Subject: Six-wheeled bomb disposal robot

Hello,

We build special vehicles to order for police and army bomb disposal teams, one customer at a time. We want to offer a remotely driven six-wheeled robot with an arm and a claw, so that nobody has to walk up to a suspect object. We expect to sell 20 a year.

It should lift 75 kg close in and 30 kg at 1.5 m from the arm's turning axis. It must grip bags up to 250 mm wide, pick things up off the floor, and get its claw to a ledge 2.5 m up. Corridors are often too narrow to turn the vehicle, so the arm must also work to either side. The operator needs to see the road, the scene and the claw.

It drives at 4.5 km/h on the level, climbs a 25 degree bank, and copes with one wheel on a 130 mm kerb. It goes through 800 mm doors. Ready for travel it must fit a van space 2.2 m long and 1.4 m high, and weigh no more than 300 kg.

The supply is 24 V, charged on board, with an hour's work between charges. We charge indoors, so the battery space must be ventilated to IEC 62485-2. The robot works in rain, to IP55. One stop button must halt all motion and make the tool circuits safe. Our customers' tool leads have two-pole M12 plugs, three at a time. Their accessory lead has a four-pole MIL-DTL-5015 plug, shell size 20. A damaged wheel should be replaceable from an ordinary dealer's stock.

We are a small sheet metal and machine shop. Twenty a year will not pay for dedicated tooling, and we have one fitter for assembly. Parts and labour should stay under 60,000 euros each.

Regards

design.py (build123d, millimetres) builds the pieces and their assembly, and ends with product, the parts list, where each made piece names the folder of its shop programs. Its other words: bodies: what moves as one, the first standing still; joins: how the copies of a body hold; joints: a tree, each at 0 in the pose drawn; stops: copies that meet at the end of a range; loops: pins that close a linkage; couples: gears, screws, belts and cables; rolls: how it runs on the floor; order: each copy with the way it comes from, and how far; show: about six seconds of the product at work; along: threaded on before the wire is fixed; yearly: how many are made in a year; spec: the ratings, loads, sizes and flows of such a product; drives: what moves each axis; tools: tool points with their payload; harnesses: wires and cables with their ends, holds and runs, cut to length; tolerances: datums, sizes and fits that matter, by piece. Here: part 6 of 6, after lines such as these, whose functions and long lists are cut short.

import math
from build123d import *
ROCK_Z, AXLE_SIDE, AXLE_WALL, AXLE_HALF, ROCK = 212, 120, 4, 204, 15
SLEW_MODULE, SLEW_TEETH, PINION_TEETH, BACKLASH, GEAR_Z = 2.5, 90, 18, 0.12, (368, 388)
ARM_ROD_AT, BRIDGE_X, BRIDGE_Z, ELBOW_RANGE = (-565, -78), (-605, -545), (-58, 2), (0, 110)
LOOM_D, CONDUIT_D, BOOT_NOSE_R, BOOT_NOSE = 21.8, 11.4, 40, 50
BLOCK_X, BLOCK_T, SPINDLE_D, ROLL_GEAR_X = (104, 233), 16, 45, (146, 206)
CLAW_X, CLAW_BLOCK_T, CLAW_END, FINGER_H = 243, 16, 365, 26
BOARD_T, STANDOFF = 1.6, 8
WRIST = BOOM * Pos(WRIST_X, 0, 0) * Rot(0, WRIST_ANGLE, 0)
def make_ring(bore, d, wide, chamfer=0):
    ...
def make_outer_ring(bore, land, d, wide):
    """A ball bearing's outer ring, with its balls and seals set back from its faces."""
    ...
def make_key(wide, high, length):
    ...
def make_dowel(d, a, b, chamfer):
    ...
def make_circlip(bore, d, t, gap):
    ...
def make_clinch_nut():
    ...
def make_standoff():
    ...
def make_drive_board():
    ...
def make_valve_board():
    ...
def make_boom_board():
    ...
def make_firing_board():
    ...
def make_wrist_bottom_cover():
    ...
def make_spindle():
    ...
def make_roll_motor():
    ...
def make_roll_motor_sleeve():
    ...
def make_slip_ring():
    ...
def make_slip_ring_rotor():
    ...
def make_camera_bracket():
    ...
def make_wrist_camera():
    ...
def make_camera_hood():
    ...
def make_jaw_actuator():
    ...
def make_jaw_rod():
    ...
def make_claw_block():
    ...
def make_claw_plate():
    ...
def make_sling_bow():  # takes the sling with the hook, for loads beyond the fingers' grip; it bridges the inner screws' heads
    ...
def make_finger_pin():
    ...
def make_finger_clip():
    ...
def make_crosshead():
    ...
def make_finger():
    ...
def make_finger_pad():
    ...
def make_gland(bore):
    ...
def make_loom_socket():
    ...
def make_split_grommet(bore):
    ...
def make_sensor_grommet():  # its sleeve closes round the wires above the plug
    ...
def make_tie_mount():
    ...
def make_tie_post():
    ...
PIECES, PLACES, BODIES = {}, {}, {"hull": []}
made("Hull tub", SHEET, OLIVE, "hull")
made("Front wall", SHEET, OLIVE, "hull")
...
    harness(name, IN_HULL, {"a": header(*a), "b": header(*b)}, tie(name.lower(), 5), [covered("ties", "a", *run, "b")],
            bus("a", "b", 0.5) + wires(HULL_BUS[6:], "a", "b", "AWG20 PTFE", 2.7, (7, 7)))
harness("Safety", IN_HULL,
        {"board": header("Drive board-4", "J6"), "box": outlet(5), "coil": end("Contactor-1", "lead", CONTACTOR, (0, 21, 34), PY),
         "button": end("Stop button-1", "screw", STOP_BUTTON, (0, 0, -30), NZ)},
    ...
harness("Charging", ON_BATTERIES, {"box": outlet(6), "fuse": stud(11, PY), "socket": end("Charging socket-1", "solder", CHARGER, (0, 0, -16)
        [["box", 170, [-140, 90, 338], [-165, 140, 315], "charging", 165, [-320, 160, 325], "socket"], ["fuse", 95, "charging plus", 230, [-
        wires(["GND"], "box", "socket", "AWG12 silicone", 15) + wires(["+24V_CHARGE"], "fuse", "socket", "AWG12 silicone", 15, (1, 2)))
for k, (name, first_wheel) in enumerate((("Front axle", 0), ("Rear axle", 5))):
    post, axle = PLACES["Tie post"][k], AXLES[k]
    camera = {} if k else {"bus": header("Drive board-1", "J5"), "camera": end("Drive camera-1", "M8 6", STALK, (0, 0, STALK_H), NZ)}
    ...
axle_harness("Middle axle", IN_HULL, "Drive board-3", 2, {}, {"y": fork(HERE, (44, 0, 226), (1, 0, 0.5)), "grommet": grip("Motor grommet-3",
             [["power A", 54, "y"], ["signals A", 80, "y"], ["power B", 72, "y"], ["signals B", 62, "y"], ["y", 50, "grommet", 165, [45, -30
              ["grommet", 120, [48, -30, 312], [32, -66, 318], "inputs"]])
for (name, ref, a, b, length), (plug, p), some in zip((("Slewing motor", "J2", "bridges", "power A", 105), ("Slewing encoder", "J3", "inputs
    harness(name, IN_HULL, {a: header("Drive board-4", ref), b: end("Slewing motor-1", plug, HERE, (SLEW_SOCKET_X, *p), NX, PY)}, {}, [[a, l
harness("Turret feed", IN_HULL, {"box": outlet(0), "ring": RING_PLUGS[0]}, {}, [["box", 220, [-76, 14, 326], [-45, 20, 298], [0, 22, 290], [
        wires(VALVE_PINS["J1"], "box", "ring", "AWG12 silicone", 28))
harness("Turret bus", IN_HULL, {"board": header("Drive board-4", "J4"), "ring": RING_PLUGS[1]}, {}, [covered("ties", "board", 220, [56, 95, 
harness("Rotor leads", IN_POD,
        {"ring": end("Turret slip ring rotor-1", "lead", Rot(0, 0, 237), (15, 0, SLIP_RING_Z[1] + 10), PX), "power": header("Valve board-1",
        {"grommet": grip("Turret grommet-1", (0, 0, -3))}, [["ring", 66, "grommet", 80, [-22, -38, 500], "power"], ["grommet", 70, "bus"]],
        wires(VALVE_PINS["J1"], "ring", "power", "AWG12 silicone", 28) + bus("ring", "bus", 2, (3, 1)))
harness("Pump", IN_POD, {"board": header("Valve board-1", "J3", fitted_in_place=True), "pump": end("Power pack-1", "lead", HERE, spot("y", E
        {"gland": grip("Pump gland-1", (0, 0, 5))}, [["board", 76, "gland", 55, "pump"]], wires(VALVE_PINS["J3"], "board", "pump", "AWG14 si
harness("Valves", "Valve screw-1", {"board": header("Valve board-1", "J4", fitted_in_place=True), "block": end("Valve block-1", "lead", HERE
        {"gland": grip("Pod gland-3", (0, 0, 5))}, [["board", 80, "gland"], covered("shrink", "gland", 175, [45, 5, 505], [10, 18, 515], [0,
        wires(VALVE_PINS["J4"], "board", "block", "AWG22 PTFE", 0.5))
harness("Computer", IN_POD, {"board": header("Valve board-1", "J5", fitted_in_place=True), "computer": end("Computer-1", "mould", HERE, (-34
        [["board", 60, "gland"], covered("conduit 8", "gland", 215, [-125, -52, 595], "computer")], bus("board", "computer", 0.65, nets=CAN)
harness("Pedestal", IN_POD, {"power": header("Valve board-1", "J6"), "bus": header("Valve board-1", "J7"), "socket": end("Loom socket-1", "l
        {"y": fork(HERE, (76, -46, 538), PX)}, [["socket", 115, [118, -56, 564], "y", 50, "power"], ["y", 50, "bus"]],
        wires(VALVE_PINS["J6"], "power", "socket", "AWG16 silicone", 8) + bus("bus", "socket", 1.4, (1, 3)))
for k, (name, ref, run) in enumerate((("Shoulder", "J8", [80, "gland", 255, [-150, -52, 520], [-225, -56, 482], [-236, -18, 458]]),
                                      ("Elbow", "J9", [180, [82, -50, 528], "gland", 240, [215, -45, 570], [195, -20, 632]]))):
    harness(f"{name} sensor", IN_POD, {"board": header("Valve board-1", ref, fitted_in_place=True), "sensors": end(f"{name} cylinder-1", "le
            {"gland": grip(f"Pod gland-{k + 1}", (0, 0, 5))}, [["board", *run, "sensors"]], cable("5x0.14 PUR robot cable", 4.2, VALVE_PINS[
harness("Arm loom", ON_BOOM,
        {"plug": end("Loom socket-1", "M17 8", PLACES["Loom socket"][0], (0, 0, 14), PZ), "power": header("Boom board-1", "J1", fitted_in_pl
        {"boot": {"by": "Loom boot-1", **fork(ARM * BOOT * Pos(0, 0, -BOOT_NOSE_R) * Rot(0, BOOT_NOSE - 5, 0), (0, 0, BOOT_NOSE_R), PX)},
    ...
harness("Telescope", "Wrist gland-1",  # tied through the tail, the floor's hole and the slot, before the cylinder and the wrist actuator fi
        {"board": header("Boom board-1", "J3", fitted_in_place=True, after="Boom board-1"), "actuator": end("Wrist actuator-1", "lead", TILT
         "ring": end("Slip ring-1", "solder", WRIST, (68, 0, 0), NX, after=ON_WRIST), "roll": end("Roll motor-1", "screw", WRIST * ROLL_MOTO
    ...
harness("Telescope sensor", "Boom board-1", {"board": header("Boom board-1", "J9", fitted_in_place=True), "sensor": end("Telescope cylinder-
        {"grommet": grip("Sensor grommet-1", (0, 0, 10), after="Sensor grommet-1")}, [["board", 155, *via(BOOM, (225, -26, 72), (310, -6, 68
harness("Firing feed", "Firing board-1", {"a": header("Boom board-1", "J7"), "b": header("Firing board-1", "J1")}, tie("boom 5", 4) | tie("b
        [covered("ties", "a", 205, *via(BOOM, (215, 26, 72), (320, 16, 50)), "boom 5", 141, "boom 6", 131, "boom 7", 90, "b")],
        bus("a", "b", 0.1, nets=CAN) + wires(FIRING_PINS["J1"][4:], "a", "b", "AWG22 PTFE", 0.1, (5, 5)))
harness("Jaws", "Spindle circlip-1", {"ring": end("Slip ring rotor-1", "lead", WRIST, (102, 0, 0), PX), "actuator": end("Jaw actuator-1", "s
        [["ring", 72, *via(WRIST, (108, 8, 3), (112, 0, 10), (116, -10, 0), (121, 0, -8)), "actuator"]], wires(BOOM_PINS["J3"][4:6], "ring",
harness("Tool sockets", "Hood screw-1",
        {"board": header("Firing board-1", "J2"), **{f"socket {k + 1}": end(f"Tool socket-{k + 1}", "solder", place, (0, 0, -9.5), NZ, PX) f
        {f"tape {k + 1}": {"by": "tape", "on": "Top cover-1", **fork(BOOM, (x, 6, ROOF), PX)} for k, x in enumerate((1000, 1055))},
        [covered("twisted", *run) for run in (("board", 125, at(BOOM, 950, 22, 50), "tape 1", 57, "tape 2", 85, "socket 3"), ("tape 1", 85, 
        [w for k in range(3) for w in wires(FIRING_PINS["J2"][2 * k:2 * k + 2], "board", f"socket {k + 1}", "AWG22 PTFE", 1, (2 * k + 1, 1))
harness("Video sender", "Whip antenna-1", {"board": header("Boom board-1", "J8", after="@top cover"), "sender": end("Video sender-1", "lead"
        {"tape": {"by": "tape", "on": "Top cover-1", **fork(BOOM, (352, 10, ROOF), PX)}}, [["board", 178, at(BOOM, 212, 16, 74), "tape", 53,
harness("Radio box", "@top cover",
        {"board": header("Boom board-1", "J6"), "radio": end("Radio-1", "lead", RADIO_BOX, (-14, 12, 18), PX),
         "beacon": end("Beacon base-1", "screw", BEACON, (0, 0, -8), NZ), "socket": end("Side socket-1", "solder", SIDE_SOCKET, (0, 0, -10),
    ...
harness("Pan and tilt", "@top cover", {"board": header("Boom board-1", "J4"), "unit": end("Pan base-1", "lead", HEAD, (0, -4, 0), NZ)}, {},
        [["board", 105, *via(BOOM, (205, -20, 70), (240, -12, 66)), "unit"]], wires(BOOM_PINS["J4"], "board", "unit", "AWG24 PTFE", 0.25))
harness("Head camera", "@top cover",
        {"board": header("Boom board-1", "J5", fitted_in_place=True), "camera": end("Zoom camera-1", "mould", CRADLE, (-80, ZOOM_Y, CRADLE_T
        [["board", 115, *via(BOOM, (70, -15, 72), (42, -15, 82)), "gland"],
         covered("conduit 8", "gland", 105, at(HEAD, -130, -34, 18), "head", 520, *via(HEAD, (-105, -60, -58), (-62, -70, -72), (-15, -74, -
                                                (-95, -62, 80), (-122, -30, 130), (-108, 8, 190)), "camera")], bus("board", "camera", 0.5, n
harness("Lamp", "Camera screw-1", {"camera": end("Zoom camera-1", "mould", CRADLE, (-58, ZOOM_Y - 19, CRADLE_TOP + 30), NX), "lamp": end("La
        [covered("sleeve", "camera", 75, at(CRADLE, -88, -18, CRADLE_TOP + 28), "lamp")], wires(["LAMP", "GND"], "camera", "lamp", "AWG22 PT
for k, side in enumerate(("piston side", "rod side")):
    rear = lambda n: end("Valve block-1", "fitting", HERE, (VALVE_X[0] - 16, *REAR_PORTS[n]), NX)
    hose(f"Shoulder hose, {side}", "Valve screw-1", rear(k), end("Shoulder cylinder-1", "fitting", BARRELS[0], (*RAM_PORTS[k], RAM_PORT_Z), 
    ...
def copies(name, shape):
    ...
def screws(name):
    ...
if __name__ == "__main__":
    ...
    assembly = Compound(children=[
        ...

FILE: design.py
        *copies("Wrist bottom cover", make_wrist_bottom_cover()),  # Wrist bottom cover
        *screws("Wrist cover screw"),  # Wrist cover screw
        *screws("Bottom cover screw"),  # Bottom cover screw
        *copies("Roll bearing outer", make_outer_ring(49.1, 54, 58, 7)),  # Roll bearing outer
        *copies("Roll bearing inner", make_ring(SPINDLE_D, 49, 7, 0.4)),  # Roll bearing inner
        *copies("Roll motor", make_roll_motor()),  # Roll motor
        *copies("Roll motor sleeve", make_roll_motor_sleeve()),  # Roll motor sleeve
        *copies("Slip ring", make_slip_ring()),  # Slip ring
        *copies("Slip ring rotor", make_slip_ring_rotor()),  # Slip ring rotor
        *screws("Rotor screw"),  # Rotor screw
        *copies("Camera bracket", make_camera_bracket()),  # Camera bracket
        *copies("Bracket nut", make_clinch_nut()),  # Bracket nut
        *screws("Bracket screw"),  # Bracket screw
        *copies("Wrist camera", make_wrist_camera()),  # Wrist camera
        *screws("Wrist camera screw"),  # Wrist camera screw
        *copies("Camera hood", make_camera_hood()),  # Camera hood
        *screws("Hood screw"),  # Hood screw
        *copies("Spindle", make_spindle()),  # Spindle
        *copies("Spindle key", make_key(8, 5, 32)),  # Spindle key
        *copies("Spindle circlip", make_circlip(42.5, 50, 1.75, 5)),  # Spindle circlip
        *copies("Claw block", make_claw_block()),  # Claw block
        *screws("Claw block screw"),  # Claw block screw
        *copies("Claw plate", make_claw_plate()),  # Claw plate
        *screws("Claw plate screw"),  # Claw plate screw
        *copies("Sling bow", make_sling_bow()),  # Sling bow
        *screws("Sling bow screw"),  # Sling bow screw
        *copies("Finger pin", make_finger_pin()),  # Finger pin
        *copies("Finger clip", make_finger_clip()),  # Finger clip
        *copies("Jaw actuator", make_jaw_actuator()),  # Jaw actuator
        *copies("Jaw rod", make_jaw_rod()),  # Jaw rod
        *copies("Crosshead", make_crosshead()),  # Crosshead
        *copies("Finger", make_finger()),  # Finger
        *copies("Finger pad", make_finger_pad()),  # Finger pad
        *copies("Pin washer", make_ring(8.4, 24, 2)),  # Pin washer
        *screws("Pin bolt"),  # Pin bolt
        *copies("Elbow washer", make_ring(10.5, 30, 2.5)),  # Elbow washer
        *screws("Elbow bolt"),  # Elbow bolt
        *copies("Drive board", make_drive_board()),  # Drive board
        *copies("Valve board", make_valve_board()),  # Valve board
        *copies("Boom board", make_boom_board()),  # Boom board
        *copies("Firing board", make_firing_board()),  # Firing board
        *copies("Standoff", make_standoff()),  # Standoff
        *copies("Board rest", make_dowel(10, -STANDOFF, 0, 0.5)),  # Board rest
        *screws("Board screw"),  # Board screw
        *copies("Pump gland", make_gland(7)),  # Pump gland
        *copies("Pod gland", make_gland(4.6)),  # Pod gland
        *copies("Cable gland", make_gland(CONDUIT_D)),  # Cable gland
        *copies("Loom socket", make_loom_socket()),  # Loom socket
        *copies("Motor grommet", make_split_grommet(12)),  # Motor grommet
        *copies("Turret grommet", make_split_grommet(10)),  # Turret grommet
        *copies("Sensor grommet", make_sensor_grommet()),  # Sensor grommet
        *copies("Tie mount", make_tie_mount()),  # Tie mount
        *copies("Tie post", make_tie_post()),  # Tie post
    ])

product = {
    "name": "Six-wheeled bomb disposal robot",
    "yearly": 20,

    "pieces": PIECES,
    "bodies": BODIES,
    "joins": JOINS,
    "joints": JOINTS,
    "loops": LOOPS,
    "stops": [{"joint": f"{body} rock", "at": angle, "between": [f"Rock pin-{2 * k + n}", f"Rock buffer-{2 * k + n}"]} for k, body in enumerate(ROCKERS) for n, angle in ((1, -ROCK), (2, ROCK))]
    + [{"joint": "elbow", "at": angle, "between": ["Outer boom-1", "Arm bridge-1"]} for angle in ELBOW_RANGE],
    "couples": [{"follows": "pinion", "drive": "turret", "ratio": -SLEW_TEETH / PINION_TEETH, "between": ["Slewing pinion-1", "Slewing gear-1"]}],
    "rolls": {"along": [1, 0, 0], "wheels": [[name, f"Tyre-{k + 1}"] for k, name in enumerate(WHEEL_NAMES)]},
    "drives": DRIVES,
    "tools": [{"on": "Claw block-1", "at": at(WRIST, 440, 0, 0), "payload_kg": 30}],
    # Before painting, cheeks, lugs and cylinder feet are screwed to the turret base, with a 20 mm bar through all four shoulder bores.
    # Each dowel hole is then drilled and reamed through both pieces, which are marked and stay a set. The dowels go into the base with retaining compound.
    "tolerances": {"together": [["Turret base", name] for name in ("Left cheek", "Right cheek", "Shoulder lug", "Cylinder foot")]},
    "order": ORDER,  # screws without a lock nut are set with medium thread locker, which also seals the holes that go through a wall
    # Supply: two 12 V 55 Ah batteries in series, through the 150 A main fuse and the isolator, on AWG2.
    # They are charged in place with the isolator off: the Charging socket has its own 20 A fuse on the battery's post (Charging).
    # Live rail, 24 V 2.5 A, fused 5 A: controllers (3.3 V on each board), computer, radio, video sender, cameras, lamp and beacon. It runs in the bus, beside screened pairs for CAN and video.
    # Its outside branches (Side socket, claw camera, head camera) each have a 1 A fuse on the Boom board; the Side socket's data comes from the radio's isolated port, not from the CAN.
    # Switched rail, 24 V, on self-resetting breakers of 50 A for each axle, 20 A for slewing and 30 A for the turret: the contactor closes it while the stop button is out
    # and Drive board-4's watchdog holds the coil (Safety). The brakes' rail, 2.7 A, runs through the stop button and the contactor's auxiliary contact; without it the brakes close and the bridges open.
    # Before the contactor closes, Drive board-4's relay charges the rail's 10 mF through 15 ohms (1.7 A, 0.5 s); when it opens, the same resistor empties the rail.
    # Brakes, solenoids and the contactor's coil are switched by 60 V transistors, behind suppressors that clamp under 50 V.
    # Drive board-1, -2, -3: wheel motors (20 A), brakes and encoders of the Front, Rear and Middle axle. Drive board-4: Slewing motor (7.5 A) and the absolute Slewing encoder.
    # Valve board, fed through the Turret slip ring (Turret feed, Turret bus, Rotor leads): Pump (19 A), six solenoids (Valves, fused 4 A), and the stroke and pressure of both cylinders
    # (Shoulder sensor, Elbow sensor), from which the Computer limits the load's moment, and the turret to 15 degrees each way above 40 kg; Pedestal and Arm loom take 8 A (fused 12 A) and the bus on.
    # Boom board: wrist actuator with its potentiometer, roll motor, jaws and camera (Telescope, Jaws); Telescope sensor; Pan and tilt with their angle sensors; Head camera; Radio box;
    # Video sender, on which two relays put one camera at a time. Firing board (Firing feed): the Tool sockets, shorted until the key switch, the arming relay and its own controller all agree.
    # The key switch hangs on the switched rail (fused 0.5 A), so the stop button drops the arming and firing relays, shorts the sockets and empties the store.
    "harnesses": HARNESSES,
    "spec": {"grams": 230000,
             "volts": 24,
             "ip": 55,  # hull, axles and bought units; the turret's pod and the boom's covers are bedded in sealant, and entered through glands
             "loads": [{"on": "Claw block-1", "newtons": 736, "way": [0, 0, -1], "at": at(WRIST, CLAW_X + CLAW_BLOCK_T, 0, 0)}]},  # 75 kg close in; 30 kg at 1.5 m
    "show": [
        {"move": {"roll": 500, "camera pan": 40}, "seconds": 1.5},
        {"move": {"elbow": 75, "turret": -30, "camera pan": 0}, "seconds": 1.5},
        {"move": {"shoulder": 85, "wrist": 20, "jaws": 9, "camera tilt": -10}, "seconds": 1.5},
        {"move": {"telescope": 330, "claw roll": 90}, "seconds": 1},
        {"move": {"jaws": 1}, "seconds": 0.6},
        {"move": {"shoulder": 45, "telescope": 0, "wrist": 40, "turret": 20, "camera tilt": 10}, "seconds": 1.5},
        {"move": {"roll": 0, "claw roll": 0}, "seconds": 1.2},
    ],
}
